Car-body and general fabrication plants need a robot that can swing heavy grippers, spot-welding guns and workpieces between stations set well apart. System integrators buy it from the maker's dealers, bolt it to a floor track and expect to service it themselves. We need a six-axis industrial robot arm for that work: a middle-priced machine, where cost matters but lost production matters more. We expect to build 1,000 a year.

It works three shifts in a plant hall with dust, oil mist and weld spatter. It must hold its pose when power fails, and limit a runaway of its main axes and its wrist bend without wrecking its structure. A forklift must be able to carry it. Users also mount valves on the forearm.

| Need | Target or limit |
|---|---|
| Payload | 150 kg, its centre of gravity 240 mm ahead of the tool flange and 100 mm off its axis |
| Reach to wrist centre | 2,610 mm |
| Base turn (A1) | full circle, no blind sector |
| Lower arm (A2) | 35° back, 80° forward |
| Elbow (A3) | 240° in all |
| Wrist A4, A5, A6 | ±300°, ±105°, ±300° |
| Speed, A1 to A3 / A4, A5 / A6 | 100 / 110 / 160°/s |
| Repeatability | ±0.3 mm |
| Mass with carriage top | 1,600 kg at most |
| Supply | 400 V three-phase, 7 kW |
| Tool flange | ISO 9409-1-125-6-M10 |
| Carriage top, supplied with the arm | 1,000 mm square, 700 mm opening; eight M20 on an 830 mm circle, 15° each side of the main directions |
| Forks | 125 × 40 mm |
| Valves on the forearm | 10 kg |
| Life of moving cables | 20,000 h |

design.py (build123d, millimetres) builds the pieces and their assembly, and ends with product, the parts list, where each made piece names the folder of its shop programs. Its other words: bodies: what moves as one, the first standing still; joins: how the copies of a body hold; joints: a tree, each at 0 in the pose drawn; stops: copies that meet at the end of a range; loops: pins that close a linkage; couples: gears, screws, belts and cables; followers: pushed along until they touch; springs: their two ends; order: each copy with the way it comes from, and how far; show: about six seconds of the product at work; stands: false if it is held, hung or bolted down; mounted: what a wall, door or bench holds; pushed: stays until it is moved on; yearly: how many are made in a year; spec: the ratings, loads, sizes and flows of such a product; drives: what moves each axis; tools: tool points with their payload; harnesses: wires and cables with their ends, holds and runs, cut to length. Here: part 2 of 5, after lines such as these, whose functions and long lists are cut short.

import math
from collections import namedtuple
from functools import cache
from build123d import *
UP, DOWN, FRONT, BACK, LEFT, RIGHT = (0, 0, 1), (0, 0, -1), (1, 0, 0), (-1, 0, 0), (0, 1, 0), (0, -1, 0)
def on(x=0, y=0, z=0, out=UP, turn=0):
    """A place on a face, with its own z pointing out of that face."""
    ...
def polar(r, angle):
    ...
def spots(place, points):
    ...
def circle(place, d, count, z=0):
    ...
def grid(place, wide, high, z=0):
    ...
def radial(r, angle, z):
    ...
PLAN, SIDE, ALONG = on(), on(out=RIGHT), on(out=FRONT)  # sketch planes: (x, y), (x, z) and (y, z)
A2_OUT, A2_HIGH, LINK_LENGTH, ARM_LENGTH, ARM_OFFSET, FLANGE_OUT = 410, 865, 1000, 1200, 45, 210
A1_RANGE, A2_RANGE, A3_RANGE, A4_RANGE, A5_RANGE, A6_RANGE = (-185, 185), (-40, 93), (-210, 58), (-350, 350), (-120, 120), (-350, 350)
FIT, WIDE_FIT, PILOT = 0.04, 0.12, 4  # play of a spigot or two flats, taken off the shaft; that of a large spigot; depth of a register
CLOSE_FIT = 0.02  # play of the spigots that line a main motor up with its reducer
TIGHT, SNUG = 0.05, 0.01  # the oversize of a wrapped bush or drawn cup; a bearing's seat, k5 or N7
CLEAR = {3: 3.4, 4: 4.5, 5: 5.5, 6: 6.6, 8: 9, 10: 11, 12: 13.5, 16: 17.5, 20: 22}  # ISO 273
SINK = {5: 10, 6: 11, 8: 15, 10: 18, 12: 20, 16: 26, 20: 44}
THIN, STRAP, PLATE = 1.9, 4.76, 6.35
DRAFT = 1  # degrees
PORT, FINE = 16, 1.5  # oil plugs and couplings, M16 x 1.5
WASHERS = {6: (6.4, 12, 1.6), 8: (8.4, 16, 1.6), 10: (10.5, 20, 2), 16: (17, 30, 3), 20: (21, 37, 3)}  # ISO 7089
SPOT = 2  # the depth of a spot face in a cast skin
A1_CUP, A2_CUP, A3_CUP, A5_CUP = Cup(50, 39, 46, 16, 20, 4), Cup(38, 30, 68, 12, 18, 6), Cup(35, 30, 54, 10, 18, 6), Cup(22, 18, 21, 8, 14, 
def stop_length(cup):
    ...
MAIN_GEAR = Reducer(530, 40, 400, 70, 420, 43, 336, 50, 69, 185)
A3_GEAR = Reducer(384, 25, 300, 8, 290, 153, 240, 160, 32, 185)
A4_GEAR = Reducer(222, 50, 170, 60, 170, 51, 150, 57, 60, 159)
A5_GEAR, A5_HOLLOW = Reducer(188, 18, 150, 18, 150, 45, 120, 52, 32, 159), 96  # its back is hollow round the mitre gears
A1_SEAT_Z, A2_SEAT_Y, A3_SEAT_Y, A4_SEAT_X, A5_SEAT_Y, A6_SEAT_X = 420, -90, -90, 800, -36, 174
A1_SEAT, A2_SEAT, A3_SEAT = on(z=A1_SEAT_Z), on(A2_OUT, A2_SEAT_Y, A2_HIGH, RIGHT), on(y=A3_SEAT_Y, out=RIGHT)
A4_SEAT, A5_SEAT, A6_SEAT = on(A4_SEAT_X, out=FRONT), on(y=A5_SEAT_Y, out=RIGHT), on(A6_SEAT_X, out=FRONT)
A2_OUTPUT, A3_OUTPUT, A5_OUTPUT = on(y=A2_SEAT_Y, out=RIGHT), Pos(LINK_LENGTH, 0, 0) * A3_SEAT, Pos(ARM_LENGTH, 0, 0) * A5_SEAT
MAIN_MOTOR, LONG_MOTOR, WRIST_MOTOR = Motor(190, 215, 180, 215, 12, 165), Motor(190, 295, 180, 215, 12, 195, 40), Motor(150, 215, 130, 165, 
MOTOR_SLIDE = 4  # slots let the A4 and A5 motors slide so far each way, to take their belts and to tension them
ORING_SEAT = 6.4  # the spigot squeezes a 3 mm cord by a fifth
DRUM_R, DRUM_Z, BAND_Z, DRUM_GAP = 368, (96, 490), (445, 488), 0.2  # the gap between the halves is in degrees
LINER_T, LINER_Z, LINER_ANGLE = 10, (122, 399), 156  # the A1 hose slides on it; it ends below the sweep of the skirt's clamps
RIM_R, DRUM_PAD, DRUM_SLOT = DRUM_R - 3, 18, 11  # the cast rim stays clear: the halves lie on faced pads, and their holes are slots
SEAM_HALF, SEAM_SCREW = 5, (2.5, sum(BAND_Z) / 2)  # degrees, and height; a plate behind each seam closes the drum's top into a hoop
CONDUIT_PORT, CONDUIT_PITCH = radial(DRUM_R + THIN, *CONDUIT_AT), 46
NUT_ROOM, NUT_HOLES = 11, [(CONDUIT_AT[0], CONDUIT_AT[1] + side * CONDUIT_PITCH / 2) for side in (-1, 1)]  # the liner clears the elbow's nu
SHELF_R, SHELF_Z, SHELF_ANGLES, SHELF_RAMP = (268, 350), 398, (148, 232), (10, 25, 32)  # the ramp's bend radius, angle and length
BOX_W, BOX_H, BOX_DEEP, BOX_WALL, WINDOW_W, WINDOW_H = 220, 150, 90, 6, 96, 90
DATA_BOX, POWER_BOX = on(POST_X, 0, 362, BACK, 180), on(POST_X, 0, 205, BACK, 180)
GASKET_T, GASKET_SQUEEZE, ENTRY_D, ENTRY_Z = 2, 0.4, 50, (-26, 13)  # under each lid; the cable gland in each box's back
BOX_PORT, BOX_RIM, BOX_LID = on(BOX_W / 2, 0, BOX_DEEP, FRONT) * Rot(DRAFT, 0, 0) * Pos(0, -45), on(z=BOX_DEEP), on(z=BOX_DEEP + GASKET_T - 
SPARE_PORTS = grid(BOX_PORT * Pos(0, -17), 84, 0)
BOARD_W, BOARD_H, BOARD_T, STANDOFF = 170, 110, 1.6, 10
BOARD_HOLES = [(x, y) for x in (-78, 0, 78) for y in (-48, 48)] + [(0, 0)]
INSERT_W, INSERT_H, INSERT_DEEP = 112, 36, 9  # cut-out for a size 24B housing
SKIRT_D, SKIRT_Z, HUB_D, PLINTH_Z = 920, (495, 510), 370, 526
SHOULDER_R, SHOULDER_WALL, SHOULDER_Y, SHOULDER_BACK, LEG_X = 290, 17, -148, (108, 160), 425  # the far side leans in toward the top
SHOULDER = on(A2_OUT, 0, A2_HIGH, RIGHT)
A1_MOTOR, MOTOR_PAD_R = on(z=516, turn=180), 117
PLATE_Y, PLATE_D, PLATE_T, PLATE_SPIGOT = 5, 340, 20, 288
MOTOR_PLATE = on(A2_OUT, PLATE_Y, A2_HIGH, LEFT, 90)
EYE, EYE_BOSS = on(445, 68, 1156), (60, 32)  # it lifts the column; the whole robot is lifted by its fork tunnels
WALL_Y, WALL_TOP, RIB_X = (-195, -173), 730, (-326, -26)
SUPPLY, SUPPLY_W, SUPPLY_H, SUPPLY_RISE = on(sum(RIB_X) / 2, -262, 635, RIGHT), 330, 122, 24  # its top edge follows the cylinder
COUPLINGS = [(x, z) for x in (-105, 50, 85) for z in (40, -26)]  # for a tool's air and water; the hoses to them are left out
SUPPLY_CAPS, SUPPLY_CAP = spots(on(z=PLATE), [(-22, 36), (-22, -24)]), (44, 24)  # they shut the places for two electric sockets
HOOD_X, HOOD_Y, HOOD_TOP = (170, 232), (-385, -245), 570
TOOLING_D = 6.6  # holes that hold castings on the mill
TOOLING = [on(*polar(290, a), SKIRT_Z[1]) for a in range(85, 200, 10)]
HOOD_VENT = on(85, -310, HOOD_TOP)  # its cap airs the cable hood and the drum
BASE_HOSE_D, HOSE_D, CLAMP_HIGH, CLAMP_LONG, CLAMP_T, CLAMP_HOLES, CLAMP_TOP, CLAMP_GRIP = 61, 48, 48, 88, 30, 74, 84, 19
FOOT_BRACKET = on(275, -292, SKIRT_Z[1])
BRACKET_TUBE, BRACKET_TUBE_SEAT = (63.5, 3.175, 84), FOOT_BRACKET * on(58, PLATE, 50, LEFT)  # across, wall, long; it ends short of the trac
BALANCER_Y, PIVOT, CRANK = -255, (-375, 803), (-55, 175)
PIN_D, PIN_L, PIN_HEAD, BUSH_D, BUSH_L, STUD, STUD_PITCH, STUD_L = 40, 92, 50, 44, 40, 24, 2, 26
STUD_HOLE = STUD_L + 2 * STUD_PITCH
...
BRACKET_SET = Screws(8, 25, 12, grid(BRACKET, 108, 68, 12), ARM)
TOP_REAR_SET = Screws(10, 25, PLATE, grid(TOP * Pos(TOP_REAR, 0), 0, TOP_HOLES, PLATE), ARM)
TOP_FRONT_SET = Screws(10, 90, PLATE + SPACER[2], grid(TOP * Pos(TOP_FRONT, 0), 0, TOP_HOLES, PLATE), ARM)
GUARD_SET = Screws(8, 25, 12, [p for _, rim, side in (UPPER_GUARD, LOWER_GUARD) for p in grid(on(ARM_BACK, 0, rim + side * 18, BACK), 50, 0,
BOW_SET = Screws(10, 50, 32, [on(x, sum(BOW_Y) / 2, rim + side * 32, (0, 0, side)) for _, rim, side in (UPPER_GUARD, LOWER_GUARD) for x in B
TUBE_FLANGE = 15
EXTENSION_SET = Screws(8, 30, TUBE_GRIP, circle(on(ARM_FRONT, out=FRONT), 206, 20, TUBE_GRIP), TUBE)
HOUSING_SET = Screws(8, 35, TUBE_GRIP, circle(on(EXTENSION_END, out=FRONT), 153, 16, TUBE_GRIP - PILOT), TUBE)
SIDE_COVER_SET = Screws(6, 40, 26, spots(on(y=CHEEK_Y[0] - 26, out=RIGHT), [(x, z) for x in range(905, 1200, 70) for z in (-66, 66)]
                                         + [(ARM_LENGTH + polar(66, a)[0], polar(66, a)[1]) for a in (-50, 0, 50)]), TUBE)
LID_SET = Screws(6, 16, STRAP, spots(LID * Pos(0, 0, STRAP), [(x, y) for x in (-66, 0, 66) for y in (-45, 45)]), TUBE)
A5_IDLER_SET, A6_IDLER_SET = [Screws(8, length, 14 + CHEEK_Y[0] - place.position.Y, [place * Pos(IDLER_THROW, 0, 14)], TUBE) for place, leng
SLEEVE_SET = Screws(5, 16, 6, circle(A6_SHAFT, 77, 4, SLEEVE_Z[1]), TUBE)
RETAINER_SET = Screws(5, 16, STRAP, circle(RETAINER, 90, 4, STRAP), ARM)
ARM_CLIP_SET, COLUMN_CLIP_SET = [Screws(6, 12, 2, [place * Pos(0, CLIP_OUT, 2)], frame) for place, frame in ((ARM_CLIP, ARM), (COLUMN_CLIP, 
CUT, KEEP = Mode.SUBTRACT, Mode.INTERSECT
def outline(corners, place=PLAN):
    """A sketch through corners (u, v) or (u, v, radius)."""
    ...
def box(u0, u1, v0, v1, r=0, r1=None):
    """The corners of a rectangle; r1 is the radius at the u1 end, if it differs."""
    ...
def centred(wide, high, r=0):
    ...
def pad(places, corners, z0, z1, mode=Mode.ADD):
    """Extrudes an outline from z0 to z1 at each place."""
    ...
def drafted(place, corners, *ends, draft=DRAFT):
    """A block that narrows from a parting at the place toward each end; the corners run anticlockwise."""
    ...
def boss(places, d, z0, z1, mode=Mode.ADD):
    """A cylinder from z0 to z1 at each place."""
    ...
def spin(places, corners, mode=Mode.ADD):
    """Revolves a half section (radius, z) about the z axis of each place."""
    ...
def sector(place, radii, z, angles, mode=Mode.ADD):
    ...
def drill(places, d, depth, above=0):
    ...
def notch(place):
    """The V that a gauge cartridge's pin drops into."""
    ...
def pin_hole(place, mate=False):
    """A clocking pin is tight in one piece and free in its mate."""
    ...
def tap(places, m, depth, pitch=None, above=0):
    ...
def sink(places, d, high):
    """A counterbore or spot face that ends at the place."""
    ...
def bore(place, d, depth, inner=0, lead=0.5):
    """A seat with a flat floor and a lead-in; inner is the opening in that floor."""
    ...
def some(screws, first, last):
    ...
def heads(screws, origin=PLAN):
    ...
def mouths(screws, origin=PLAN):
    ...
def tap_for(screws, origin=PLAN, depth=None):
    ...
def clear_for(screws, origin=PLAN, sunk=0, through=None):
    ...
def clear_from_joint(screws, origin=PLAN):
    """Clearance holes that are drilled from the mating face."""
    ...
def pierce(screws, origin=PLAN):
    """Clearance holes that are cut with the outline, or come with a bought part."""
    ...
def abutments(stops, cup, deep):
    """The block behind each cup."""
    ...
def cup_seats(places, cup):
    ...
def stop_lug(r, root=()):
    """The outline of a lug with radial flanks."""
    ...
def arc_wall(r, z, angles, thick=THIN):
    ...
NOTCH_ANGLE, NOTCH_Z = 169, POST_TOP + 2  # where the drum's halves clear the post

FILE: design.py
def drum_half():
    with BuildPart() as part:
        arc_wall(DRUM_R, (DRUM_Z[0], NOTCH_Z), (DRUM_GAP, NOTCH_ANGLE))
        arc_wall(DRUM_R, (NOTCH_Z, DRUM_Z[1]), (DRUM_GAP, 180 - DRUM_GAP))
        pad(DRUM_SET.places[:len(DRUM_HOLES)], centred(DRUM_SLOT, CLEAR[6], 3), -THIN - 1, 1, CUT)
        pierce(some(SEAM_SET, 0, 2))
    return part.part


def make_left_drum_cover():
    with BuildPart() as part:
        add(drum_half())
        drill(CONDUIT_PORT, 20, THIN + 1, 1)
        drill(mouths(CONDUIT_SET), CLEAR[CONDUIT_SET.m], THIN + 1, 1)
    return part.part


def make_right_drum_cover():
    with BuildPart() as part:
        add(drum_half())
        mirror(about=Plane.XZ, mode=Mode.REPLACE)
    return part.part


def make_drum_band():
    with BuildPart() as part:
        arc_wall(DRUM_R + THIN, BAND_Z, (DRUM_GAP, 180 - DRUM_GAP))
        pierce(some(SEAM_SET, 0, 2))
    return part.part


def make_seam_plate():
    with BuildPart() as part:
        arc_wall(DRUM_R - STRAP, BAND_Z, (DRUM_GAP, 2 * SEAM_HALF - DRUM_GAP), STRAP)
        tap(mouths(SEAM_SET, Rot(0, 0, -SEAM_HALF))[::2], SEAM_SET.m, STRAP + 3)
    return part.part


def make_hose_shelf():
    bend, angle, long = SHELF_RAMP
    with BuildPart() as part:
        sector(PLAN, SHELF_R, (0, STRAP), SHELF_ANGLES)
        for end, side in zip(SHELF_ANGLES, (-1, 1)):
            knee = Rot(0, 0, end) * on(z=-bend, out=FRONT)
            sector(knee, (bend, bend + STRAP), SHELF_R, sorted((90, 90 - side * angle)))
            pad(knee * Rot(0, 0, -side * angle), box(*sorted((0, side * long)), bend, bend + STRAP), *SHELF_R)
        pierce(SHELF_SET, on(z=SHELF_Z))
    return part.part


def make_drum_liner():
    with BuildPart() as part:
        arc_wall(DRUM_R - LINER_T, LINER_Z, (DRUM_GAP, LINER_ANGLE - DRUM_GAP), LINER_T)
        boss([radial(DRUM_R, *hole) for hole in NUT_HOLES], NUT_ROOM, -LINER_T - 1, 1, CUT)
    return part.part


@cache
def box_skin():
    with BuildPart() as skin:
        add(drafted(BOX_RIM, centred(BOX_W, BOX_H, 10), -BOX_DEEP))
    return skin.part


def box_inside():
    x, y, post = BOX_W / 2 - BOX_WALL, BOX_H / 2 - BOX_WALL, 13
    quarter = [(x, y - post, 3), (x - post, y - post, 8), (x - post, y, 3)]
    half = quarter + [(-u, v, r) for u, v, r in quarter[::-1]]
    return half + [(-u, -v, r) for u, v, r in half]


@cache
def box_room():
    with BuildPart() as room:
        add(drafted(BOX_RIM, box_inside(), BOX_WALL - BOX_DEEP, 30))
    return room.part


def make_connector_box():
    with BuildPart() as part:
        add(box_skin())
        add(box_room(), mode=CUT)
        clear_from_joint(some(BOX_SET, 0, 4), DATA_BOX)
        clear_from_joint(some(FRAME_EARTH_SET, 0, 1), DATA_BOX)
        tap_for(some(BOX_LID_SET, 0, 4), DATA_BOX)
        tap([BOX_PORT] + SPARE_PORTS, 20, BOX_WALL + 3, FINE)
        bore(on(out=DOWN), ENTRY_D + 1, BOX_WALL + 2, ENTRY_D + 1)
    return part.part


def make_lid_gasket():
    with BuildPart() as part:
        pad(PLAN, centred(BOX_W, BOX_H, 10), 0, GASKET_T)
        pad(PLAN, box_inside(), 0, GASKET_T, CUT)
        boss(mouths(some(BOX_LID_SET, 0, 4), DATA_BOX * BOX_LID), CLEAR[BOX_LID_SET.m], 0, GASKET_T, CUT)
    return part.part


def box_lid():
    pad(PLAN, centred(BOX_W, BOX_H, 10), 0, PLATE)
    pierce(some(BOX_LID_SET, 0, 4), DATA_BOX * BOX_LID)


def make_data_box_lid():
    with BuildPart() as part:
        box_lid()
        tap(spots(on(z=PLATE), BOARD_HOLES), 3, PLATE + 2)
    return part.part


def make_power_box_lid():
    with BuildPart() as part:
        box_lid()
        pad(PLAN, centred(INSERT_W, INSERT_H, 2), 0, PLATE, CUT)
        tap_for(INSERT_SET, POWER_BOX * BOX_LID)
        tap_for(LID_EARTH_SET, POWER_BOX * BOX_LID)
    return part.part


def make_resolver_board():
    with BuildPart() as part:
        pad(PLAN, centred(BOARD_W, BOARD_H), 0, BOARD_T)
        boss(spots(PLAN, BOARD_HOLES), 3.2, 0, BOARD_T, CUT)
    return part.part


# ---------------------------------------------------------------- rotating column

def shoulder_outline(r, floor, toe, y):
    """The shoulder drum and the leg under it, seen from the side."""
    centre = Vector(A2_OUT, A2_HIGH)
    foot = Vector(toe, floor) - centre
    touch = math.degrees(math.atan2(foot.Y, foot.X) + math.acos(r / foot.length))
    with BuildSketch(Plane.XZ.offset(-y)) as side:
        with BuildLine():
            crown = ThreePointArc(centre + polar(r, touch), centre + (0, r), centre + (-r, 0))
            Polyline(crown @ 1, (A2_OUT - r, floor), (toe, floor), crown @ 0)
        make_face()
    return side.sketch


@cache
def column_skin():
    top, (under, floor) = A2_HIGH + SHOULDER_R, SKIRT_Z
    hub_z = A1_SEAT_Z + MAIN_GEAR.face - PILOT
    with BuildPart() as hood:  # over the cables' way through the skirt; its cheek runs on to the hose clamp
        pad(SIDE, [(-130, floor - 5), (HOOD_X[1], floor - 5), (HOOD_X[1], HOOD_TOP, 20), (-20, HOOD_TOP, 60)], -HOOD_Y[1], -HOOD_Y[0])
        fillet([e for e in hood.faces().sort_by(Axis.Y)[0].edges() if e.center().Z > floor], 10)
        pad(PLAN, box(HOOD_X[0], HOOD_X[1] + 1, HOOD_Y[0] + 14, 0), under, HOOD_TOP, CUT)
    with BuildPart() as skin:
        extrude(shoulder_outline(SHOULDER_R, floor - 5, LEG_X - 10, SHOULDER_Y), 400, dir=LEFT)
        pad(ALONG, [(SHOULDER_BACK[0], top + 5), (SHOULDER_BACK[1], under), (300, under), (300, top + 5)], 0, 800, CUT)
        fillet([e for e in skin.faces().sort_by(Axis.Y)[-1].edges() if e.center().Z > floor], 10)
        fillet([e for e in skin.faces().sort_by(Axis.Y)[0].edges() if e.center().Z > floor], 4)
        sector(SHOULDER, (200, A2_STOP_R + 38), (TRACK_Y[1], 160), (A2_STOPS[1].angle - 18, A2_STOPS[0].angle), CUT)
        pad(A2_STOPS[0].place, box(-60, LUG_LONG / 2 + 10, -1, stop_length(A2_CUP)), TRACK_Y[1] - A2_STOP_OUT, 0, CUT)
        spin(PLAN, [(0, hub_z), (HUB_D / 2, hub_z), (255, 476, 10), (266, under), (SKIRT_D / 2, under, 4), (SKIRT_D / 2 - 1, floor, 9), (MOTOR_PAD_R + 1, floor),
                    (MOTOR_PAD_R, A1_MOTOR.position.Z), (0, A1_MOTOR.position.Z)])
        pad(PLAN, box(134, LEG_X + 2, SHOULDER_Y - 6, SHOULDER_BACK[1] + 6, 20), floor - 5, PLINTH_Z)
        # the wall that carries the counterbalancer, and two ribs for the supply plate
        pad(SIDE, [(-385, floor - 5), (150, floor - 5), (150, 620, 30), (105, 660, 30), (105, WALL_TOP, 20), (-290, WALL_TOP, 40), (PIVOT[0] + 35, PIVOT[1] + 15),
                   (PIVOT[0] - 42, PIVOT[1])], -WALL_Y[1], -WALL_Y[0])
        pad(SIDE, [(-396, 670, 10), (-290, 670, 10), (-296, WALL_TOP), (PIVOT[0] + 30, PIVOT[1] + 12), (PIVOT[0] - 37, PIVOT[1])], 160, 2 - WALL_Y[1])
        pad(PLAN, box(124, 148, WALL_Y[0] + 4, SHOULDER_Y + 10), floor - 5, 615)
        spin(on(PIVOT[0], 0, PIVOT[1], RIGHT), [(0, 148), (42, 148, 8), (48, 185), (43, -BALANCER_Y - EYE_W / 2 - 0.5), (0, -BALANCER_Y - EYE_W / 2 - 0.5)])
        for x in RIB_X:
            pad(PLAN, box(x - 11, x + 11, SUPPLY.position.Y, WALL_Y[0] + 5), floor - 5, SUPPLY.position.Z + SUPPLY_H / 2)
        add(hood.part)
        spin(EYE, [(0, -EYE_BOSS[1]), (EYE_BOSS[0] / 2, -EYE_BOSS[1]), (24, 0), (0, 0)])
        for angle, long, wide, high in ((50, 180, 56, 26), (-33, 170, 30, 22)):  # the two clamping pads on the drum
            place = Pos(A2_OUT, -30, A2_HIGH) * Rot(0, 90 - angle, 0) * Pos(0, 0, SHOULDER_R)
            loft([outline(centred(wide + across, long + along, (wide + across) / 2 - 2), place * Pos(0, 0, z)) for across, along, z in ((14, 0, -8), (4, -20, high - 9), (-16, -56, high))])
        abutments(A2_STOPS, A2_CUP, 54)
        # the upper abutment has a flat top, which the casting stands on in the mill, and slopes away into the drum
        loft([outline([(380 - lean, top + high), (380, top - 8), (490, top - 18), (412, top + high)], on(y=-out, out=RIGHT))
              for out, high, lean in ((A2_STOP_OUT + ABUTMENT[2], 41, 20), (100, 41, 20), (20, -3, 2))], ruled=True)
    return skin.part


@cache
def column_room():
    inner = SHOULDER_R - SHOULDER_WALL
    with BuildPart() as room:  # the drum is a ribbed dish that opens toward the motor
        extrude(shoulder_outline(inner, PLINTH_Z + 2, LEG_X - 12, SHOULDER_Y + SHOULDER_WALL), 360, dir=LEFT)
        spin(SHOULDER, [(0, 200), (SHOULDER_R - 2, 200), (SHOULDER_R - 2, 62), (226, 42, 12), (222, -PLATE_Y, 8), (0, -PLATE_Y)], CUT)
        for angle in (30, 90, 150, -30):
            pad(SHOULDER * Rot(0, 0, angle) * SIDE, [(210, 60), (SHOULDER_R, 60), (SHOULDER_R, -110), (210, 5)], -7, 7, CUT)
        boss(EYE, EYE_BOSS[0], -EYE_BOSS[1], 0, CUT)
        sector(SHOULDER, (SHOULDER_R - 10, A2_STOP_R + 54), (TRACK_Y[0], 160), (180, 300), CUT)
        boss(A2_SEAT, MAIN_GEAR.body_d + 10, -MAIN_GEAR.back - 3, -24)
        boss(A2_SEAT, PLATE_SPIGOT - 10, -120, 100)
        boss(on(208, SHOULDER_Y, 566, RIGHT), 64, -30, 20)  # cable way
        pad(SIDE, [(-190, 470), (170, 470), (170, SKIRT_Z[1] + 1), (200, SKIRT_Z[1] + 1), (200, HOOD_TOP - 12), (-16, HOOD_TOP - 12, 48), (-130, 490)], -HOOD_Y[1] + 24, -HOOD_Y[0] - 20)
        pad(PLAN, box(115, 200, HOOD_Y[1] - 40, HOOD_Y[1] + 10), SKIRT_Z[1] + 1, HOOD_TOP - 12)
    return room.part


def pin_seat(pin, face):
    """The bore and thread for a balancer pin, from the face that lies so far under its head."""
    bore(pin * Pos(0, 0, -face), PIN_D, PIN_L - face)
    tap(pin * Pos(0, 0, -PIN_L), STUD, STUD_HOLE, STUD_PITCH)


def make_rotating_column():
    with BuildPart() as part:
        add(column_skin())
        add(column_room(), mode=CUT)
        bore(on(z=A1_SEAT_Z + MAIN_GEAR.face - PILOT, out=DOWN), MAIN_GEAR.out_d, PILOT, MAIN_MOTOR.spigot)
        bore(on(z=A1_SEAT_Z + MAIN_GEAR.face, out=DOWN), MAIN_MOTOR.spigot, 50, MAIN_MOTOR.spigot, 0)
        bore(A2_SEAT * Pos(0, 0, A2_SEAT_Y - SHOULDER_Y), MAIN_GEAR.flange_d + 6, A2_SEAT_Y - SHOULDER_Y, MAIN_GEAR.body_d, 0)
        bore(A2_SEAT, MAIN_GEAR.body_d, 26, MAIN_GEAR.body_d)
        bore(A2_SEAT * Pos(0, 0, -MAIN_GEAR.back - 3), PLATE_SPIGOT, 27, PLATE_SPIGOT, 0)
        clear_from_joint(A1_OUT)
        sink([p * Pos(0, 0, -WASHERS[16][2]) for p in A1_OUT.places], WASHERS[16][1] + 3, SPOT)
        tap([p * Pos(0, 0, -46) * Rot(180, 0, 0) for p in mouths(A1_MOTOR_SET)], MAIN_MOTOR.m, 50)
        for screws in (A2_CASE, SUPPLY_SET):
            tap_for(screws)
        cup_seats([stop.seat for stop in A2_STOPS], A2_CUP)
        tap_for(PLATE_SET, depth=25)
        for screws in (SKIRT_CLAMP_SET, FOOT_BRACKET_SET, COLUMN_CLIP_SET):
            tap_for(screws, depth=18)
        pin_seat(REAR_PIN, EYE_W + 1)
        tap(EYE, 20, 38)
        tap(A1_GAUGE, 10, 18)
        tap(A2_GAUGE * on(z=TRACK_Y[0] - TRACK_Y[1], out=DOWN), 10, 19)
        drill(TOOLING, TOOLING_D, 16)
        tap(HOOD_VENT, PORT, 15, FINE)
    return part.part


MOTOR_PLATE_SECTION = [(45, -6), (PLATE_SPIGOT / 2 - 1, -6), ((PLATE_SPIGOT - CLOSE_FIT) / 2, -5), ((PLATE_SPIGOT - CLOSE_FIT) / 2, 0), (PLATE_D / 2, 0), (PLATE_D / 2, PLATE_T - 1),
                       (PLATE_D / 2 - 1, PLATE_T), (LONG_MOTOR.spigot / 2 + 0.5, PLATE_T), (LONG_MOTOR.spigot / 2, PLATE_T - 0.5), (LONG_MOTOR.spigot / 2, PLATE_T - ORING_SEAT),
                       (45, PLATE_T - ORING_SEAT)]


def make_motor_plate():
    with BuildPart() as part:
        spin(PLAN, MOTOR_PLATE_SECTION)
        clear_for(PLATE_SET, MOTOR_PLATE)
        tap_for(A2_MOTOR_SET, MOTOR_PLATE, 30)
    return part.part


def make_supply_plate():
    with BuildPart() as part:
        pad(PLAN, centred(SUPPLY_W, SUPPLY_H, 8)[:3] + [(-SUPPLY_W / 2, SUPPLY_H / 2 + SUPPLY_RISE, 8)], 0, PLATE)
        pierce(SUPPLY_SET, SUPPLY)
        tap(spots(on(z=PLATE), COUPLINGS), PORT, 10, FINE)
        tap(SUPPLY_CAPS, 20, 10, FINE)
    return part.part


BRACKET_BEND, BRACKET_FOOT = 10, 68
BRACKET_FACE = [(-42, 30), (32, 30), (92, 30, 6), (92, 73, 6), (-14, 134, 6), (-42, 104, 6)]


def make_clamp_bracket():
    (x0, high), (x1, _) = BRACKET_FACE[:2]
    with BuildPart() as part:
        pad(ALONG, [(BRACKET_FOOT, 0), (0, 0, BRACKET_BEND + PLATE), (0, high), (PLATE, high), (PLATE, PLATE, BRACKET_BEND), (BRACKET_FOOT, PLATE)], x0, x1)
        pad(SIDE, BRACKET_FACE, -PLATE, 0)
        pierce(FOOT_BRACKET_SET, FOOT_BRACKET)
        tap_for(FOOT_CLAMP_SET, FOOT_BRACKET)
    return part.part


def make_bracket_tube():
    d, wall, long = BRACKET_TUBE
    return make_ring(d - 2 * wall, d, long)


# ---------------------------------------------------------------- counterbalancer

def eye_disc(r, half, edge):
    rim = r - half * math.tan(math.radians(DRAFT))
    spin(SIDE, [(0, -half), (rim, -half, edge), (r, 0), (rim, half, edge), (0, half)])


@cache
def eye_skin():
    with BuildPart() as skin:
        half, lean = BLOCK / 2, BLOCK / 2 * math.tan(math.radians(DRAFT))
        pad(ALONG, [(way * y, way * z, r) for way in (1, -1) for y, z, r in ((half, half - lean, 10), (0, half, 0), (-half, half - lean, 10))], 50, BLOCK)
        pad(PLAN, [(0, -BLOCK), (52 + 2 * lean, -BLOCK), (52, 0), (52 + 2 * lean, BLOCK), (0, BLOCK)], -BLOCK, BLOCK, CUT)
        eye_disc(EYE_R, EYE_W / 2 + EYE_SPOT, 6)
        add(drafted(SIDE, [(20, -56), (56, -38), (56, 38), (20, 56)], -25, 25))
    return skin.part


def make_cylinder_eye():
    with BuildPart() as part:
        add(eye_skin())
        for side in (1, -1):  # spot faces for the column's boss and the pin's head
            bore(on(y=side * (EYE_W / 2 + EYE_SPOT), out=(0, side, 0)), 92, EYE_SPOT, 0, 0)
        bore(on(y=-EYE_W / 2, out=RIGHT), BUSH_D, EYE_W + 4, BUSH_D)
        bore(on(BLOCK, out=FRONT), BARREL_END[0], BARREL_SEAT)
        tap_for(TIE_SET)
        tap_for(some(STRAP_SET, 0, 1))
        tap(BREATHER, PORT, 15, FINE)
        drill(BREATHER, 8, BLOCK / 2 + 2)  # vents the room behind the piston
        drill(on(BARREL_X[0], out=FRONT), 10, 24)
        tap(NIPPLE, 6, 8)
        drill(NIPPLE, 5, EYE_R - BUSH_D / 2 + 2)
    return part.part


@cache
def gland_skin():
    half, y0, y1 = BLOCK / 2, VESSEL_Y[0] - 35, VESSEL_Y[1] + 30
    with BuildPart() as skin:
        add(drafted(on(GALLERY_X, out=FRONT), [(-half, -half, 10), (half, -half, 10), (half, VESSEL_Z - 45, 20), (y1, VESSEL_Z - 26, 14), (y1, VESSEL_Z + 30, 14),
                                               (y0, VESSEL_Z + 30, 10), (y0, VESSEL_Z - 30, 10), (-half, VESSEL_Z - 55, 20)], *[x - GALLERY_X for x in GLAND_X]))
    return skin.part

def make_gland_block():
    back, (floor, deep, wide) = on(GLAND_X[0], out=BACK), BARREL_GROOVE
    with BuildPart() as part:
        add(gland_skin())
        bore(back, BARREL_END[0], BARREL_X[1] - GLAND_X[0], 40)
        spin(back, box(0, floor / 2, -deep - wide, -deep), CUT)
        bore(on(BARREL_X[1], out=BACK), 46, 21, 0, 0)  # oil gallery
        bore(GUIDE, ROD_SEAL[0], GLAND_X[1] - ROD_SEAL_X, lead=1.5)
        bore(on(ROD_SEAL_X, out=FRONT), ROD_D + 1, 6, ROD_D + 1, 0)
        sink(heads(TIE_SET), 33, TIE_ROD_L - TIE_SET.length)
        clear_for(TIE_SET, through=52)
        tap_for(some(STRAP_SET, 1, 2))
        tap_for(GUIDE_SET)
        tap(VESSELS, 20, VESSEL_STUD + 2, FINE)
        sink(GLAND_PORTS, PORT_FACE, 2 * SPOT)
        tap(GLAND_PORTS, PORT, 14, FINE)
        drill(BLEED_PORT, 14.5, VESSEL_Z + 10)  # oil ways
        drill(DRAIN_PORT, 14.5, 100)
        drill(RELIEF_PORT, 14.5, 144)
        drill(FILL_PORT, 6, BLOCK / 2)
        drill(GAUGE, 6, 30)
    return part.part


GUIDE_OUTSIDE = [((ROD_SEAL[0] - FIT) / 2 - 0.3, GUIDE_Z[0]), ((ROD_SEAL[0] - FIT) / 2, GUIDE_Z[0] + 0.3), ((ROD_SEAL[0] - FIT) / 2, 0), (GUIDE_D / 2, 0), (GUIDE_D / 2, GUIDE_Z[1])]
WIPER_Z = GUIDE_Z[1] - WIPER[1]
WIPER_SEAT = [(WIPER[0] / 2 + 0.4, GUIDE_Z[1]), (WIPER[0] / 2, GUIDE_Z[1] - 0.4), (WIPER[0] / 2, WIPER_Z), (ROD_D / 2 + 0.5, WIPER_Z), (ROD_D / 2, WIPER_Z - 0.5)]


def make_rod_guide():
    with BuildPart() as part:
        spin(PLAN, GUIDE_OUTSIDE + WIPER_SEAT + [(ROD_D / 2, GUIDE_Z[0])])
        clear_for(GUIDE_SET, GUIDE, sunk=GUIDE_Z[1] - GUIDE_SET.grip)
    return part.part


def barrel_end(z, way):
    """The turned outside of an end, from its face at z."""
    (d, long), (deep, lead) = BARREL_END, BARREL_CHAMFER
    return [(r, z + way * h) for r, h in (((d - FIT) / 2 - deep, 0), ((d - FIT) / 2, lead), ((d - FIT) / 2, long), (BARREL_D / 2, long))]


def make_barrel():
    r, length, (deep, long) = BORE_D / 2, BARREL_X[1] - BARREL_X[0], BARREL_LEAD
    with BuildPart() as part:
        spin(PLAN, barrel_end(0, 1) + barrel_end(length, -1)[::-1] + [(r + deep, length), (r, length - long), (r, long), (r + deep, 0)])
    return part.part


def stud_end(z, way, m=STUD, pitch=STUD_PITCH, long=STUD_L):
    """The half section of a threaded end with its relief, from the tip to the shoulder at z."""
    deep, relief = 0.75 * pitch, 2 * pitch
    return [(r, z + way * h) for r, h in ((0, long), (m / 2 - deep, long), (m / 2, long - deep), (m / 2, relief), (m / 2 - deep, relief), (m / 2 - deep, 0))]


def make_piston_rod():
    r = (ROD_D - 0.06) / 2
    with BuildPart() as part:
        spin(PLAN, stud_end(0, -1) + [(r - 1, 0), (r, 3), (r, ROD_L - 3), (r - 1, ROD_L)] + stud_end(ROD_L, 1)[::-1])
        pad([PLAN, Rot(0, 0, 180)], box(-ROD_D, ROD_D, ROD_FLATS[0] / 2, ROD_D), 0, ROD_FLATS[1], CUT)
        spin(PLAN, box(CUFF_GROOVE[0] / 2, ROD_D, *CUFF_GROOVE[1:]), CUT)
    return part.part


def make_piston():
    r = PISTON_D / 2
    with BuildPart() as part:
        spin(PLAN, [(0, 0), (r - 1, 0), (r, 1), (r, PISTON_L - 1), (r - 1, PISTON_L), (0, PISTON_L)])
        for floor, z, wide in [SEAL_GROOVE] + BAND_GROOVES:
            spin(PLAN, box(floor / 2, r, z, z + wide), CUT)
        drill(grid(PLAN, 40, 0, PISTON_L), 6, 7)  # for a pin spanner
        tap(on(out=DOWN), STUD, STUD_HOLE, STUD_PITCH)  # blind, so that no oil passes the thread
    return part.part


@cache
def rod_eye_skin():
    with BuildPart() as skin:
        eye_disc(ROD_EYE_R, ROD_EYE_W / 2, 2)
        boss(ALONG, ROD_EYE_W - 5, -ROD_NECK, 0)
    return skin.part


def make_rod_eye():
    with BuildPart() as part:
        add(rod_eye_skin())
        bore(on(y=-ROD_EYE_W / 2, out=RIGHT), BUSH_D, ROD_EYE_W + 4, BUSH_D)
        tap(on(-ROD_NECK, out=BACK), STUD, STUD_HOLE, STUD_PITCH)
    return part.part


PIN_HEAD_T, PIN_FLATS = 8, 46


def make_balancer_pin():
    r = (PIN_D - FIT) / 2
    with BuildPart() as part:
        spin(PLAN, stud_end(-PIN_L, -1) + [(r - 1, -PIN_L), (r, 2 - PIN_L), (r, 0), (PIN_HEAD / 2, 0), (PIN_HEAD / 2, PIN_HEAD_T - 1), (PIN_HEAD / 2 - 1, PIN_HEAD_T), (0, PIN_HEAD_T)])
        pad([PLAN, Rot(0, 0, 180)], box(-PIN_HEAD, PIN_HEAD, PIN_FLATS / 2, PIN_HEAD), 0, PIN_HEAD_T, CUT)
        sink(PLAN, 20, PIN_HEAD_T)  # the grease nipple lies in the head
        tap(PLAN, 6, 8)
        drill(PLAN, 5, GREASE_WAY + 3)
        drill(radial(PIN_D / 2, 0, -GREASE_WAY), 4, PIN_D / 2, 1)
    return part.part


def make_accumulator_guard():
    points, sides = [Vector(*p) for p in STRAP_PATH], ([], [])
    runs = [(b - a).normalized() for a, b in zip(points, points[1:])]
    for p, a, b in zip(points, runs[:1] + runs, runs + runs[-1:]):
        across, turn = Vector(UP).cross(a + b) / (1 + a.dot(b)), a.cross(b).Z
        for side, way in zip(sides, (1, -1)):
            q = p + across * (way * STRAP / 2)
            side.append((q.X, q.Y, (STRAP_R + STRAP * (turn * way < 0)) * (abs(turn) > 0.01)))
    with BuildPart() as part:
        pad(on(y=STRAP_Y, out=RIGHT), sides[0] + sides[1][::-1], -STRAP_W / 2, STRAP_W / 2)
        pierce(STRAP_SET)
    return part.part


# ---------------------------------------------------------------- link arm

def link_section(x, outer, inner, ridge, front, rear, back, wall=0):
    slant, less = wall * 0.55, min(wall, LINK_WALL)
    return outline([(inner - wall, ridge + wall, 44 - less), (-312 + wall * 0.3, ridge + wall, 90 - less), (outer + wall, front + slant, 40 - less),
                    (outer + wall, rear - slant, 26 - less), (-345 + wall * 0.2, back - wall, 50 - less), (inner - wall, back - wall, 40 - less)], on(x, out=FRONT))


def link_row(x):
    """A row between the first two."""
    low, high = LINK_ROWS[:2]
    return [a + (b - a) * (x - low[0]) / (high[0] - low[0]) for a, b in zip(low, high)]


LINK_HEAD = on(LINK_LENGTH, out=RIGHT)
HUB_FACE = MAIN_GEAR.face - PILOT - A2_SEAT_Y


@cache
def link_skin():
    near, far = -LINK_HEAD_Y[0], -LINK_HEAD_Y[1]
    with BuildPart() as cheek:  # the hub rises to the tube, but leaves room for the balancer's bellows
        spin(SIDE, [(0, 170), (LINK_HUB_R - 3, 170), (LINK_HUB_R - 9, 230, 120), (LINK_HUB_R - 26, 305), (0, 305)])
        pad(SIDE, box(-300, 300, 42, 300), 100, 400, CUT)
        pad(PLAN, [(-300, -218), (-70, -250, 120), (10, -320), (-300, -320)], -300, 300, CUT)
    with BuildPart() as skin:
        loft([link_section(*row) for row in LINK_ROWS], ruled=True)
        fillet(skin.faces().sort_by(Axis.X)[0].edges(), 10)
        pad(PLAN, [(792, LINK_FACE - 5), (862, 4 - far, LINK_BLEND), (950, 4 - far), (950, LINK_FACE - 5)], -200, 200, CUT)
        spin(SIDE, [(0, HUB_FACE), (LINK_HUB_R, HUB_FACE), (LINK_HUB_R - 1, 195, 14), (0, 195)])
        add(cheek.part)
        fillet([e for e in skin.edges().filter_by(GeomType.BSPLINE) if 60 < e.center().X < LINK_HUB_R and e.center().Z < 0], 12)  # the tube runs into the hub
        spin(LINK_HEAD, [(0, near), (LINK_HEAD_R + 2, near, 4), (LINK_HEAD_R, far, 10), (0, far)])
        spin(LINK_HEAD, [(0, far + 5), (LINK_HEAD_R - 19, far + 5), (LINK_HEAD_R - 26, far - 30, 8), (0, far - 30)], CUT)
        pad(SIDE * Rot(0, 0, A2_LUG), stop_lug(A2_STOP_R, [(165, 118, 0)]), HUB_FACE, 194)  # stop lugs
        lug = LINK_HEAD * Rot(0, 0, 180)
        pad(lug, stop_lug(A3_STOP_R), A3_LUG_END, 176)
        loft([outline(box(156, 264, -36, 36, 6), lug * Pos(0, 0, 148)), outline(box(140, 290, -66, 66, 20), lug * Pos(0, 0, 176))])
        boss(A3_GAUGE, 30, -8, 0)
        spin(LINK_BOSS, [(0, -12), (22, -12), (16, 0, 3), (0, 0)])
        for z0, z1 in CRANK_CHEEKS:
            pad(SIDE, CRANK_LUG, z0, z1)
    return skin.part


CRANK_LUG = [(70, 145), (70, 158), (CRANK[0] - 42, CRANK[1] + 62, 41), (CRANK[0] - 42, CRANK[1] - 48, 41), (0, 118)]
CRANK_CHEEKS = [(160, -BALANCER_Y - ROD_EYE_W / 2 - 2), (-BALANCER_Y + ROD_EYE_W / 2 + 2, 305 + SPOT)]


@cache
def link_room():
    rows = [(link_row(LINK_ROWS[0][0] - 2), LINK_RIM), (link_row(60), LINK_WALL), (LINK_ROWS[1], LINK_WALL), (LINK_ROWS[2], LINK_RIM - 4), (LINK_ROWS[3], LINK_RIM + 4)]
    with BuildPart() as dish:
        spin(SIDE, [(0, 197), (176, 197, 36), (178, 330), (0, 330)])
        pad(SIDE, box(-300, 30, -300, 28), 100, 400, KEEP)
    with BuildPart() as room:
        loft([link_section(*row, wall) for row, wall in rows], ruled=True)
        add(dish.part)
        boss(LINK_HEAD, 2 * LINK_HEAD_R + 6, 0, 1 - LINK_HEAD_Y[1], CUT)
        for z0, z1 in CRANK_CHEEKS:
            pad(SIDE, CRANK_LUG, z0, z1, CUT)
        pad(LINK_CLAMPS, centred(CLAMP_LONG + 14, CLAMP_T + 16, 6), -40, 30)  # core windows under the cover
        boss(LINK_HOLDER_SET.places, 30, -40, 30)
        spin(LINK_BOSS, [(0, -2 * LINK_WALL), (15, -2 * LINK_WALL), (7, -LINK_WALL, 3), (0, -LINK_WALL)])  # the wall keeps its thickness behind the boss
        spin(A3_OUTPUT, [(0, 0), (A3_GEAR.nose_d / 2 + 8, 0), (A3_GEAR.nose_d / 2 + 5, A3_GEAR.face - PILOT, 4), (48, A3_GEAR.face - PILOT),
                         (45, A3_GEAR.face + 14, 5), (0, A3_GEAR.face + 14)])
        for places, r in ((A2_OUTPUT, 98), (circle(HUB_POCKETS, HUB_POCKET_PCD, HUB_POCKET_COUNT), 29)):  # pockets in the hub
            spin(places, [(0, 0), (r + 1, 0), (r, MAIN_GEAR.face + 38, 8), (0, MAIN_GEAR.face + 38)])
        boss([CRANK_PIN, CRANK_PIN * Pos(30, -20)], 50, -175, -116)
    return room.part


def make_link_arm():
    with BuildPart() as part:
        add(link_skin())
        add(link_room(), mode=CUT)
        for place, gear in ((A2_OUTPUT, MAIN_GEAR), (A3_OUTPUT, A3_GEAR)):
            bore(place * Pos(0, 0, gear.face - PILOT) * Rot(180, 0, 0), gear.out_d, PILOT, 90)
        tap_for(A2_LINK)
        bore(HEAD_FLOOR * Pos(0, 0, 2), PRESSURE_RING[1] + 4, 2, 0, 0)
        clear_from_joint(A3_LINK)
        tap(A3_GAUGE, 10, 20)
        notch(A2_NOTCH)
        tap_for(COVER_SET)
        drill(LINK_TOOLING, TOOLING_D, 48)
        bore(CRANK_PIN * Pos(0, 0, SPOT - 0.5), PIN_HEAD + 6, SPOT, PIN_D, 0)  # cut in one set-up with the shoulder's seat, so that the head stays clear
        pin_seat(CRANK_PIN, 0.5)
    return part.part


def make_pressure_ring():
    with BuildPart() as part:
        add(make_ring(*PRESSURE_RING, PLATE))
        pierce(A3_LINK, HEAD_FLOOR)
    return part.part


def make_link_cover():
    (x0, x1), half = COVER_X, COVER_HALF
    edge = [(x0, 96, 6), (150, 96, 6), (150, half, 4), (465, half), (470, half + 8), (600, half + 8), (605, half), (x1, half - 8, 10)]
    with BuildPart() as part:
        pad(PLAN, edge + [(c[0], -c[1], *c[2:]) for c in edge[::-1]], 0, PLATE)
        pad(grid(on(93), 0, 146), centred(74, 22, 6), 0, PLATE, CUT)
        pierce(COVER_SET, COVER)
        pierce(LINK_HOLDER_SET, COVER)
        pierce(LINK_CLAMP_SET, COVER)
    return part.part


def holder_section(inset, z):
    """The ring with its hinge and latch ears and its foot."""
    r, ear, foot = HOLDER_R - inset, 15 - inset, 24 - inset
    corners = [(foot, -HOLDER_FOOT + inset, 6 - inset / 2), (r, -38 + inset / 3, 40), (r, -ear, 3), (r + 10, -ear, 6 - inset / 2), (r + 10, ear, 6 - inset / 2), (r - 1, ear, 3),
               (r * 0.72, r, r * 0.72)]
    return outline(corners + [(-u, v, k) for u, v, k in corners[::-1]], on(z=z))


HOLDER_DRAFT, HOLDER_COLLAR = 0.5, 1.2


def holder_skin():
    with BuildPart() as skin:
        loft([holder_section(0, 0), holder_section(HOLDER_DRAFT, HOLDER_W)], ruled=True)
        spin(on(z=HOLDER_W), [(0, 0), (HOLDER_BORE / 2 + 8, 0), (HOLDER_BORE / 2 + 6, HOLDER_COLLAR), (0, HOLDER_COLLAR)])
        pad(ALONG, [(0, HOLDER_W - 0.8), (1.4, HOLDER_W + HOLDER_COLLAR), (-1.4, HOLDER_W + HOLDER_COLLAR)], -2 * HOLDER_R, 2 * HOLDER_R, CUT)  # the seam between the halves
    return skin.part


def holder_blank():
    deep, r = HOLDER_W - HOLDER_WALL, HOLDER_BORE / 2
    with BuildPart() as room:
        loft([holder_section(HOLDER_WALL - HOLDER_DRAFT, 0), holder_section(HOLDER_WALL, deep)], ruled=True)
        spin(PLAN, [(0, 0), (r + HOLDER_WALL - 1, 0), (r + HOLDER_WALL, deep), (0, deep)], CUT)
        pad([Rot(0, 0, a) * ALONG for a in (50, 130, 230, 310)], [(-0.6, 0), (0.6, 0), (1.2, deep), (-1.2, deep)], 0, HOLDER_FOOT, CUT)  # ribs
    with BuildPart() as part:
        add(holder_skin())
        add(room.part, mode=CUT)
        spin(PLAN, [(0, 0), (r - 1, 0), (r, HOLDER_W - 2), (r + 2, HOLDER_W + HOLDER_COLLAR), (0, HOLDER_W + HOLDER_COLLAR)], CUT)
    return part.part


HOLDER_SEAT = Pos(0, HOLDER_W / 2, HOLDER_FOOT) * Rot(90, 0, 0)


def make_hose_holder():
    with BuildPart() as part:
        add(holder_blank())
        drill(on(0, -HOLDER_FOOT, HOLDER_W / 2, RIGHT), CLEAR[10], HOLDER_WALL + 2)
    return part.part


STEM_D = 31.75


def make_holder_stem():
    with BuildPart() as part:
        boss(PLAN, STEM_D, 0, HOLDER_STEM)
        drill(on(z=HOLDER_STEM), CLEAR[10], HOLDER_STEM + 1)
    return part.part


# ---------------------------------------------------------------- forearm

def arm_section(x, half, bottom, top, r, wall=0):
    return outline(box(wall - half, half - wall, bottom + wall, top - wall, r - wall), on(x, out=FRONT))


ARM_AXIS = on(z=ARM_OFFSET, out=FRONT)
ARM_POST = TOP * Pos(TOP_FRONT, 0, -SPACER[2])


def arm_bosses(mode):
    spin(A3_SEAT, [(0, 0), (A3_GEAR.flange_d / 2 + 2, 0), (A3_GEAR.flange_d / 2 + 3, -36, 8), (160, -36), (140, -22), (0, -22)], mode)
    pad(A3_MOTOR, centred(200, 200, 24), -28, 0, mode)


@cache
def arm_skin():
    with BuildPart() as skin:
        loft([arm_section(*row) for row in ARM_ROWS])
        spin(ARM_AXIS, [(0, 440), (88, 440), (101, ARM_FRONT - 22, 6), (ARM_FLANGE_D / 2, ARM_FRONT - 20, 3), (ARM_FLANGE_D / 2, ARM_FRONT), (0, ARM_FRONT)])
        arm_bosses(Mode.ADD)
        # horns for the guards, the post for the top plate, and pads
        loft([outline(box(ARM_BACK, front, -half, half, 14, 24), on(z=z)) for z, front, half in ((262, -132, 82), (300, -165, 74), (385, -178, 56))], ruled=True)
        pad(TOP, centred(800, 200), 0, 50, CUT)
        loft([outline(box(ARM_BACK, -120, -80, 80, 14, 30), on(z=-178)), outline(box(ARM_BACK, -180, -56, 56, 14, 24), on(z=-262))])
        loft([outline(centred(SPACER[0] + long, SPACER[1] + wide, r), ARM_POST * Pos(0, 0, z)) for z, long, wide, r in ((-95, 84, 26, 46), (-45, 24, 13, 22), (0, 6, 6, 8))])
        pad(BRACKET, centred(136, 96, 12), -50, 0)
        abutments(A3_STOPS, A3_CUP, 76)
        sector(SIDE, (A3_STOP_R - 16, A3_STOP_R + 18), (60, A3_STOP_OUT + ABUTMENT[2]), (-4, 32))  # a rib ties the two abutments together
        boss(BELT_PORTS, 34, -8, 0)
        add(drafted(ARM_PAD, centred(30, 56, 8), 12, draft=15))
        boss(mouths(ARM_CLIP_SET), 24, -18, 0)
    return skin.part


@cache
def arm_room():
    with BuildPart() as room:
        loft([arm_section(ARM_BACK + 20, *ARM_ROWS[0][1:], ARM_WALL + 2)] + [arm_section(*row, ARM_WALL) for row in ARM_ROWS[1:]])
        pad(ALONG, centred(400, 800), ARM_FRONT - 25, ARM_FRONT, CUT)
        boss(ARM_AXIS, ARM_REGISTER - 14, ARM_FRONT - 40, ARM_FRONT + 40)
        pad(ALONG, centred(400, 800), BULKHEAD_X[0] - SPOT, BULKHEAD_X[1], CUT)
        for x in STOP_RIB_X:  # two ribs carry the end stops' wall over to roof and floor
            pad(ALONG, [(-120, -160), (20, -160), (-48, -50, 30), (-48, 140, 30), (20, 250), (-120, 250)], x - ARM_WALL / 2, x + ARM_WALL / 2, CUT)
        arm_bosses(CUT)
        boss(SIDE, 70, -130, 130)
        pad(ARM_POST, centred(44, 44, 12), -110, -16)
        for rows in (((245, -172, 64), (335, -184, 52)), ((-160, -158, 64), (-250, -194, 46))):
            loft([outline(box(ARM_BACK + 26, front, -half, half, 8), on(z=z)) for z, front, half in rows])
    return room.part


def make_forearm():
    with BuildPart() as part:
        add(arm_skin())
        add(arm_room(), mode=CUT)
        bore(A3_SEAT, A3_GEAR.body_d, A3_GEAR.back + 2, 70)
        bore(A3_MOTOR, MAIN_MOTOR.spigot, ORING_SEAT, 70)
        for place, room in zip(WRIST_MOTORS, (2 * MOTOR_SLIDE, 2 * MOTOR_SLIDE, 0)):
            bore(place, WRIST_MOTOR.spigot + room, 22, WRIST_MOTOR.spigot + room)
        bore(RETAINER * Pos(0, 0, SPOT), RETAINER_D[1] + 2, SPOT, 56, 0)
        bore(RETAINER, B6810[2] + SNUG, B6810[3], 50, 0)
        bore(RETAINER * Pos(0, 0, -B6810[3]), 60, 11, 60, 0)
        bore(ARM_AXIS * Pos(0, 0, ARM_FRONT), ARM_REGISTER, PILOT + 1, ARM_REGISTER - 14)
        for screws in (A3_CASE, BRACKET_SET, TOP_REAR_SET, TOP_FRONT_SET, GUARD_SET, ARM_CLIP_SET):
            tap_for(screws)
        cup_seats([stop.seat for stop in A3_STOPS], A3_CUP)
        tap_for(RETAINER_SET, depth=19)
        drill(ARM_TOOLING, TOOLING_D, 40)
        tap_for(A3_MOTOR_SET, depth=24)
        tap_for(WRIST_MOTOR_SET, depth=23)
        tap_for(EXTENSION_SET, Pos(0, 0, -ARM_OFFSET))
        tap(BELT_PORTS, 20, 20, FINE)
        pin_hole(A3_PIN)
        pin_hole(Pos(0, 0, ARM_OFFSET) * EXTENSION_PIN)
    return part.part


def guard_body(rear, rim, side, wall=0):
    rows = [(-10 if wall else 0, 0, 0), (34, 5, 14), (62 - wall * 0.7, 22, 40), (GUARD_HIGH - wall, 54, 74)]  # height, and how far the sides and the tail draw in
    with BuildPart() as body:
        loft([outline(box(rear + tail + wall, ARM_BACK + 60, GUARD_Y[0] + inset + wall, GUARD_Y[1] - inset - wall, 36 - wall), on(z=rim + side * high))
              for high, inset, tail in rows])
        end, crown = ARM_BACK - 2 * wall, GUARD_HIGH - wall
        pad(SIDE, [(end, rim - side * 20), (end, rim + side * (crown - 22), 6), (end - 230, rim + side * (crown + 4)), (0, rim + side * (crown + 4)), (0, rim - side * 20)], -300, 300, CUT)
        if wall:
            boss([on(x, sum(BOW_Y) / 2, rim, (0, 0, side)) for x in BOW_SCREW_X], 28, 0, GUARD_HIGH, CUT)
    return body.part


def motor_guard(sizes, k):
    add(guard_body(*sizes))
    add(guard_body(*sizes, GUARD_WALL), mode=CUT)
    clear_from_joint(some(GUARD_SET, 2 * k, 2 * k + 2))
    drill([p * Pos(0, 0, ARM_BACK - sizes[0] - GUARD_SET.grip) for p in GUARD_SET.places[2 * k:2 * k + 2]], 16, 30)  # the way for those screws and their driver
    clear_for(some(BOW_SET, 2 * k, 2 * k + 2), sunk=GUARD_HIGH - BOW_SET.grip)


def make_upper_motor_guard():
    with BuildPart() as part:
        motor_guard(UPPER_GUARD, 0)
    return part.part


def make_lower_motor_guard():
    with BuildPart() as part:
        motor_guard(LOWER_GUARD, 1)
    return part.part


def bow_body(wall=0):
    top, bottom, front, (upper, bulge, lower) = UPPER_GUARD[1] - wall, LOWER_GUARD[1] + wall, BOW_FRONT + 3 * wall, [x + wall for x in BOW_BACK]
    rows = [(BOW_Y[0] - 3 * wall, 0), (BOW_Y[1] - 34, 3), (BOW_Y[1] - 10 - wall / 2, 18), (BOW_Y[1] - wall, 42)]  # y, and how far the back draws in
    with BuildPart() as body:
        loft([outline([(front - 1.2 * k, top), (upper + inset / 2, top), (bulge + inset, 10, 450), (lower + inset / 2, bottom), (front - 1.2 * k, bottom)], on(y=y, out=RIGHT))
              for k, (y, inset) in enumerate(rows)], ruled=True)
        if wall:
            pad(mouths(BOW_SET), centred(24, 96, 4), -28, 0, CUT)
    return body.part


def make_guard_bow():
    with BuildPart() as part:
        add(bow_body())
        add(bow_body(GUARD_WALL), mode=CUT)
        tap_for(BOW_SET)
    return part.part


def make_top_plate():
    with BuildPart() as part:
        pad(PLAN, centred(TOP_L, TOP_W, 6), 0, PLATE)
        pierce(TOP_REAR_SET, TOP)
        pierce(TOP_FRONT_SET, TOP)
        boss(grid(on(90), 150, 50) + grid(on(-100), 0, 50), CLEAR[6], 0, PLATE, CUT)  # for the user's valves
    return part.part


def make_plate_spacer():
    with BuildPart() as part:
        pad(PLAN, centred(*SPACER[:2]), 0, SPACER[2])
        drill(grid(PLAN, 0, TOP_HOLES, SPACER[2]), CLEAR[10], SPACER[2] + 1)
    return part.part


@cache
def bracket_skin():
    root, end = Vector(BRACKET_ROOT, BRACKET.position.Y - 6, BRACKET_Z), Vector(*BRACKET_END, BRACKET_Z)
    with BuildPart() as seat:  # for the elbow hose's clamp
        x, y, z = ELBOW_CLAMP.position
        add(drafted(on(x, y, BRACKET_Z), box(-2, ELBOW_PAD + SPOT, -18, 18, 0, 3), *[z - BRACKET_Z + side * (CLAMP_LONG / 2 + 3) for side in (1, -1)]))
        pad(ELBOW_CLAMP, centred(2 * CLAMP_LONG, 2 * CLAMP_T), 0, 3, CUT)
    with BuildPart() as skin:
        pad(BRACKET, centred(134, 94, 10), 0, BRACKET_SET.grip)
        boss(Location(Plane(root, z_dir=end - root)), 38, 0, (end - root).length)
        add(drafted(Pos(end), centred(56, 64, 10), -26, ARM_HOLDER.position.Z - BRACKET_Z))
        add(seat.part)
    return skin.part


def make_hose_bracket():
    with BuildPart() as part:
        add(bracket_skin())
        clear_from_joint(BRACKET_SET)
        clear_for(ARM_HOLDER_SET, sunk=18)
        clear_from_joint(ELBOW_CLAMP_SET._replace(grip=ELBOW_PAD))
        sink(ELBOW_CLAMP_SET.places, SINK[8], SPOT)
    return part.part


# ---------------------------------------------------------------- wrist

@cache
def extension_skin():
    spigot, flange = (ARM_REGISTER - WIDE_FIT) / 2, ARM_FRONT + TUBE_FLANGE
    with BuildPart() as skin:
        spin(ALONG, [(0, ARM_FRONT - PILOT), (spigot, ARM_FRONT - PILOT), (spigot, ARM_FRONT), (ARM_FLANGE_D / 2, ARM_FRONT), (ARM_FLANGE_D / 2, flange, 2), (COLLAR_D / 2, flange),
                     (COLLAR_D / 2, flange + 4), (NECK_D / 2, flange + 12, 12), (NECK_D / 2, 556, 16), (TUBE_D / 2, 584, 20), (TUBE_D / 2, EXTENSION_END - 2), (TUBE_D / 2 - 1.5, EXTENSION_END), (0, EXTENSION_END)])
    return skin.part


WRIST_THROAT = 136  # the screws of the A4 output pass through it


@cache
def extension_room():
    with BuildPart() as room:
        spin(ALONG, [(0, ARM_FRONT - 40), (77, ARM_FRONT - 40), (77, 562, 16), (97, 592, 10), (97, EXTENSION_END - 32, 8), (WRIST_THROAT / 2, EXTENSION_END - 32, 4),
                     (WRIST_THROAT / 2, EXTENSION_END + 40), (0, EXTENSION_END + 40)])
    return room.part


def make_arm_extension():
    with BuildPart() as part:
        add(extension_skin())
        add(extension_room(), mode=CUT)
        bore(on(EXTENSION_END, out=FRONT), EXTENSION_REGISTER, PILOT, WRIST_THROAT)
        clear_from_joint(EXTENSION_SET)
        tap_for(HOUSING_SET)
        pin_hole(EXTENSION_PIN, mate=True)
        pin_hole(HOUSING_PIN)
    return part.part


@cache
def housing_skin():
    spigot, shoulder = (EXTENSION_REGISTER - WIDE_FIT) / 2, EXTENSION_END + 0.5
    with BuildPart() as skin:
        spin(ALONG, [(0, EXTENSION_END - PILOT), (spigot, EXTENSION_END - PILOT), (spigot, shoulder), (TUBE_D / 2, shoulder), (TUBE_D / 2, A4_SEAT_X), (0, A4_SEAT_X)])
    return skin.part


@cache
def housing_room():
    floor = EXTENSION_END + TUBE_FLANGE - PILOT
    with BuildPart() as room:
        spin(ALONG, [(0, EXTENSION_END - 40), (WRIST_THROAT / 2, EXTENSION_END - 40), (WRIST_THROAT / 2, floor), (96, floor, 6), (96, A4_SEAT_X - 44, 8),
                     (80, A4_SEAT_X - 24), (80, A4_SEAT_X + 40), (0, A4_SEAT_X + 40)])
    return room.part

def make_wrist_housing():
    with BuildPart() as part:
        add(housing_skin())
        add(housing_room(), mode=CUT)
        bore(A4_SEAT, A4_GEAR.body_d, 34, A4_GEAR.body_d)
        clear_from_joint(HOUSING_SET)
        tap_for(A4_CASE)
        pin_hole(HOUSING_PIN, mate=True)
        pin_hole(A4_PIN)
        sink(SIGHT_PLUG, 24, 2)
        tap(SIGHT_PLUG, PORT, 16, FINE)
    return part.part


@cache
def wrist_skin():
    with BuildPart() as nose:
        spin(ALONG, [(0, 96), (NOSE_R - 8, 96, 30), (NOSE_R, A6_SEAT_X), (0, A6_SEAT_X)])
        pad(SIDE, CHEEK_RELIEF, 1 - SWING_Y[0], 120, CUT)
    with BuildPart() as skin:
        loft([outline(box(right, left, -half, half, r), on(x, out=FRONT)) for x, right, left, half, r in NECK_ROWS])
        pad(SIDE, box(*CHEEK_X, -CHEEK_HALF, CHEEK_HALF, 36, CHEEK_HALF - 2), -CHEEK_Y[1], -CHEEK_Y[0])
        spin(on(ARM_LENGTH, out=RIGHT), [(0, -CHEEK_Y[1]), (94, -CHEEK_Y[1]), (92, 84, 14), (72, 106), (0, 106)])
        pad(LID, centred(LID_L, LID_H, 16), -50, 0)
        pad(A4_GAUGE, box(-30, 12, -13, 13, 0, 10), -12, 0)
        boss(A5_BUFFERS, A5_CUP.d + 7, -30, 0)
        boss(A5_BUFFERS, A5_CUP.d + 12, 0, stop_length(A5_CUP), CUT)
        add([Pos(ARM_LENGTH, 0, 0) * Rot(0, end + math.copysign(A5_OVERRUN, end), 0) * nose.part for end in A5_RANGE], mode=CUT)
    return skin.part


@cache
def wrist_room():
    with BuildPart() as room:  # the mitre gears run in fluid grease, which is filled and drained through the lid's plug; lid and sleeve are bedded in sealant
        pad(SIDE, box(A5_CROSS - 34, A6_CROSS + MITRE_BACK - 1, -37, 37, 33, 10), -LID_Y - 40, MITRE_BACK - 1)
        boss(ALONG, 128, 893, A6_CROSS + 5)
        pad(SIDE, box(*CHEEK_X, -90, 90), MITRE_BACK - 1, 100, CUT)
        boss(A5_BUFFERS, A5_CUP.d, -28, 0, CUT)
        boss(ALONG, 78, WRIST_X + 16, 895)
        pad(SIDE, box(893, 985, -54, 54, 12), 9 - CHEEK_Y[1], 150)  # a pocket behind the belts; from the neck on, the cheek is solid
        for shaft, d in ((A5_SHAFT, 56), (A6_SHAFT, 98)):
            boss(shaft, d, MITRE_BACK, 160, CUT)
    return room.part


def make_wrist_body():
    swing = on(ARM_LENGTH, CHEEK_Y[1], 0, LEFT)
    recess = CHEEK_Y[1] - A5_SEAT_Y + A5_GEAR.face - PILOT
    with BuildPart() as part:
        add(wrist_skin())
        add(wrist_room(), mode=CUT)
        bore(on(WRIST_X - PILOT, out=BACK), A4_GEAR.out_d, PILOT, MITRE_WAY)
        bore(on(WRIST_X, out=BACK), B6910[2] - SNUG, TUBE_GEAR_X - WRIST_X + B6910[3], MITRE_WAY)
        bore(on(TUBE_GEAR_X + B6910[3], out=BACK), MITRE_WAY, 7, MITRE_WAY, 0)
        bore(on(A6_CROSS + MITRE_BACK - 1, out=BACK), B6005[2] - SNUG, B6005[3] + 1, 0, 0)
        sink(on(A6_CROSS + MITRE_END + RELIEF, out=BACK), 38, 1)
        bore(on(A5_CROSS, 1 - MITRE_BACK, 0, LEFT), B6005[2] - SNUG, B6005[3] + 1, 0, 0)
        bore(on(A5_CROSS, -MITRE_END, 0, LEFT), B6003[2] + 1, -CROSS_BEARING_Y - MITRE_END - 1, 0, 0)
        bore(on(A5_CROSS, CROSS_BEARING_Y + 1, 0, LEFT), B6003[2] - SNUG, B6003[3] + 1, 0, 0)
        bore(on(A5_CROSS, CHEEK_Y[0], 0, RIGHT), SEAL[1], 16, SEAL[1])
        bore(on(A6_CROSS, CHEEK_Y[0], 0, RIGHT), SLEEVE_FLANGE + 2, -CHEEK_Y[0] - SLEEVE_Z[0], MITRE_WAY, 0)
        bore(on(A6_CROSS, -SLEEVE_Z[0], 0, RIGHT), MITRE_WAY, SLEEVE_Z[0] - MITRE_BACK + 3, MITRE_WAY)
        bore(swing, A5_GEAR.nose_d + 4, recess, A5_GEAR.out_d - 10, 0)
        bore(swing * Pos(0, 0, -recess), A5_GEAR.out_d, PILOT)
        bore(on(ARM_LENGTH, CHEEK_Y[0], 0, RIGHT), 110, 11, 0, 0)
        sink(on(ARM_LENGTH, -84, 0, RIGHT), 40, 20)
        clear_for(A5_WRIST)
        tap(A4_GAUGE * on(z=-12, out=DOWN), 10, 15)
        notch(A5_NOTCH)
        cup_seats(A5_BUFFERS, A5_CUP)
        for screws in (A4_WRIST, SIDE_COVER_SET, LID_SET, SLEEVE_SET, A5_IDLER_SET, A6_IDLER_SET):
            tap_for(screws)
    return part.part


SEAT_6005, SEAT_6003 = (B6005[2] - SNUG) / 2, (B6003[2] - SNUG) / 2
SLEEVE_INSIDE = [(SEAT_6005 + 0.5, MITRE_BACK - 1), (SEAT_6005, MITRE_BACK - 0.5), (SEAT_6005, MITRE_END), (SEAT_6003 + 0.5, MITRE_END), (SEAT_6003 + 0.5, -CROSS_BEARING_Y - 2),
                 (SEAT_6003, -CROSS_BEARING_Y - 1), (SEAT_6003, B6003[3] - CROSS_BEARING_Y), (SEAL[1] / 2, B6003[3] - CROSS_BEARING_Y), (SEAL[1] / 2, SLEEVE_Z[1])]
SLEEVE_OUTSIDE = [(MITRE_WAY / 2 - 1, MITRE_BACK - 1), ((MITRE_WAY - FIT) / 2, MITRE_BACK), ((MITRE_WAY - FIT) / 2, SLEEVE_Z[0]), (SLEEVE_FLANGE / 2, SLEEVE_Z[0]),
                  (SLEEVE_FLANGE / 2, SLEEVE_Z[1])]
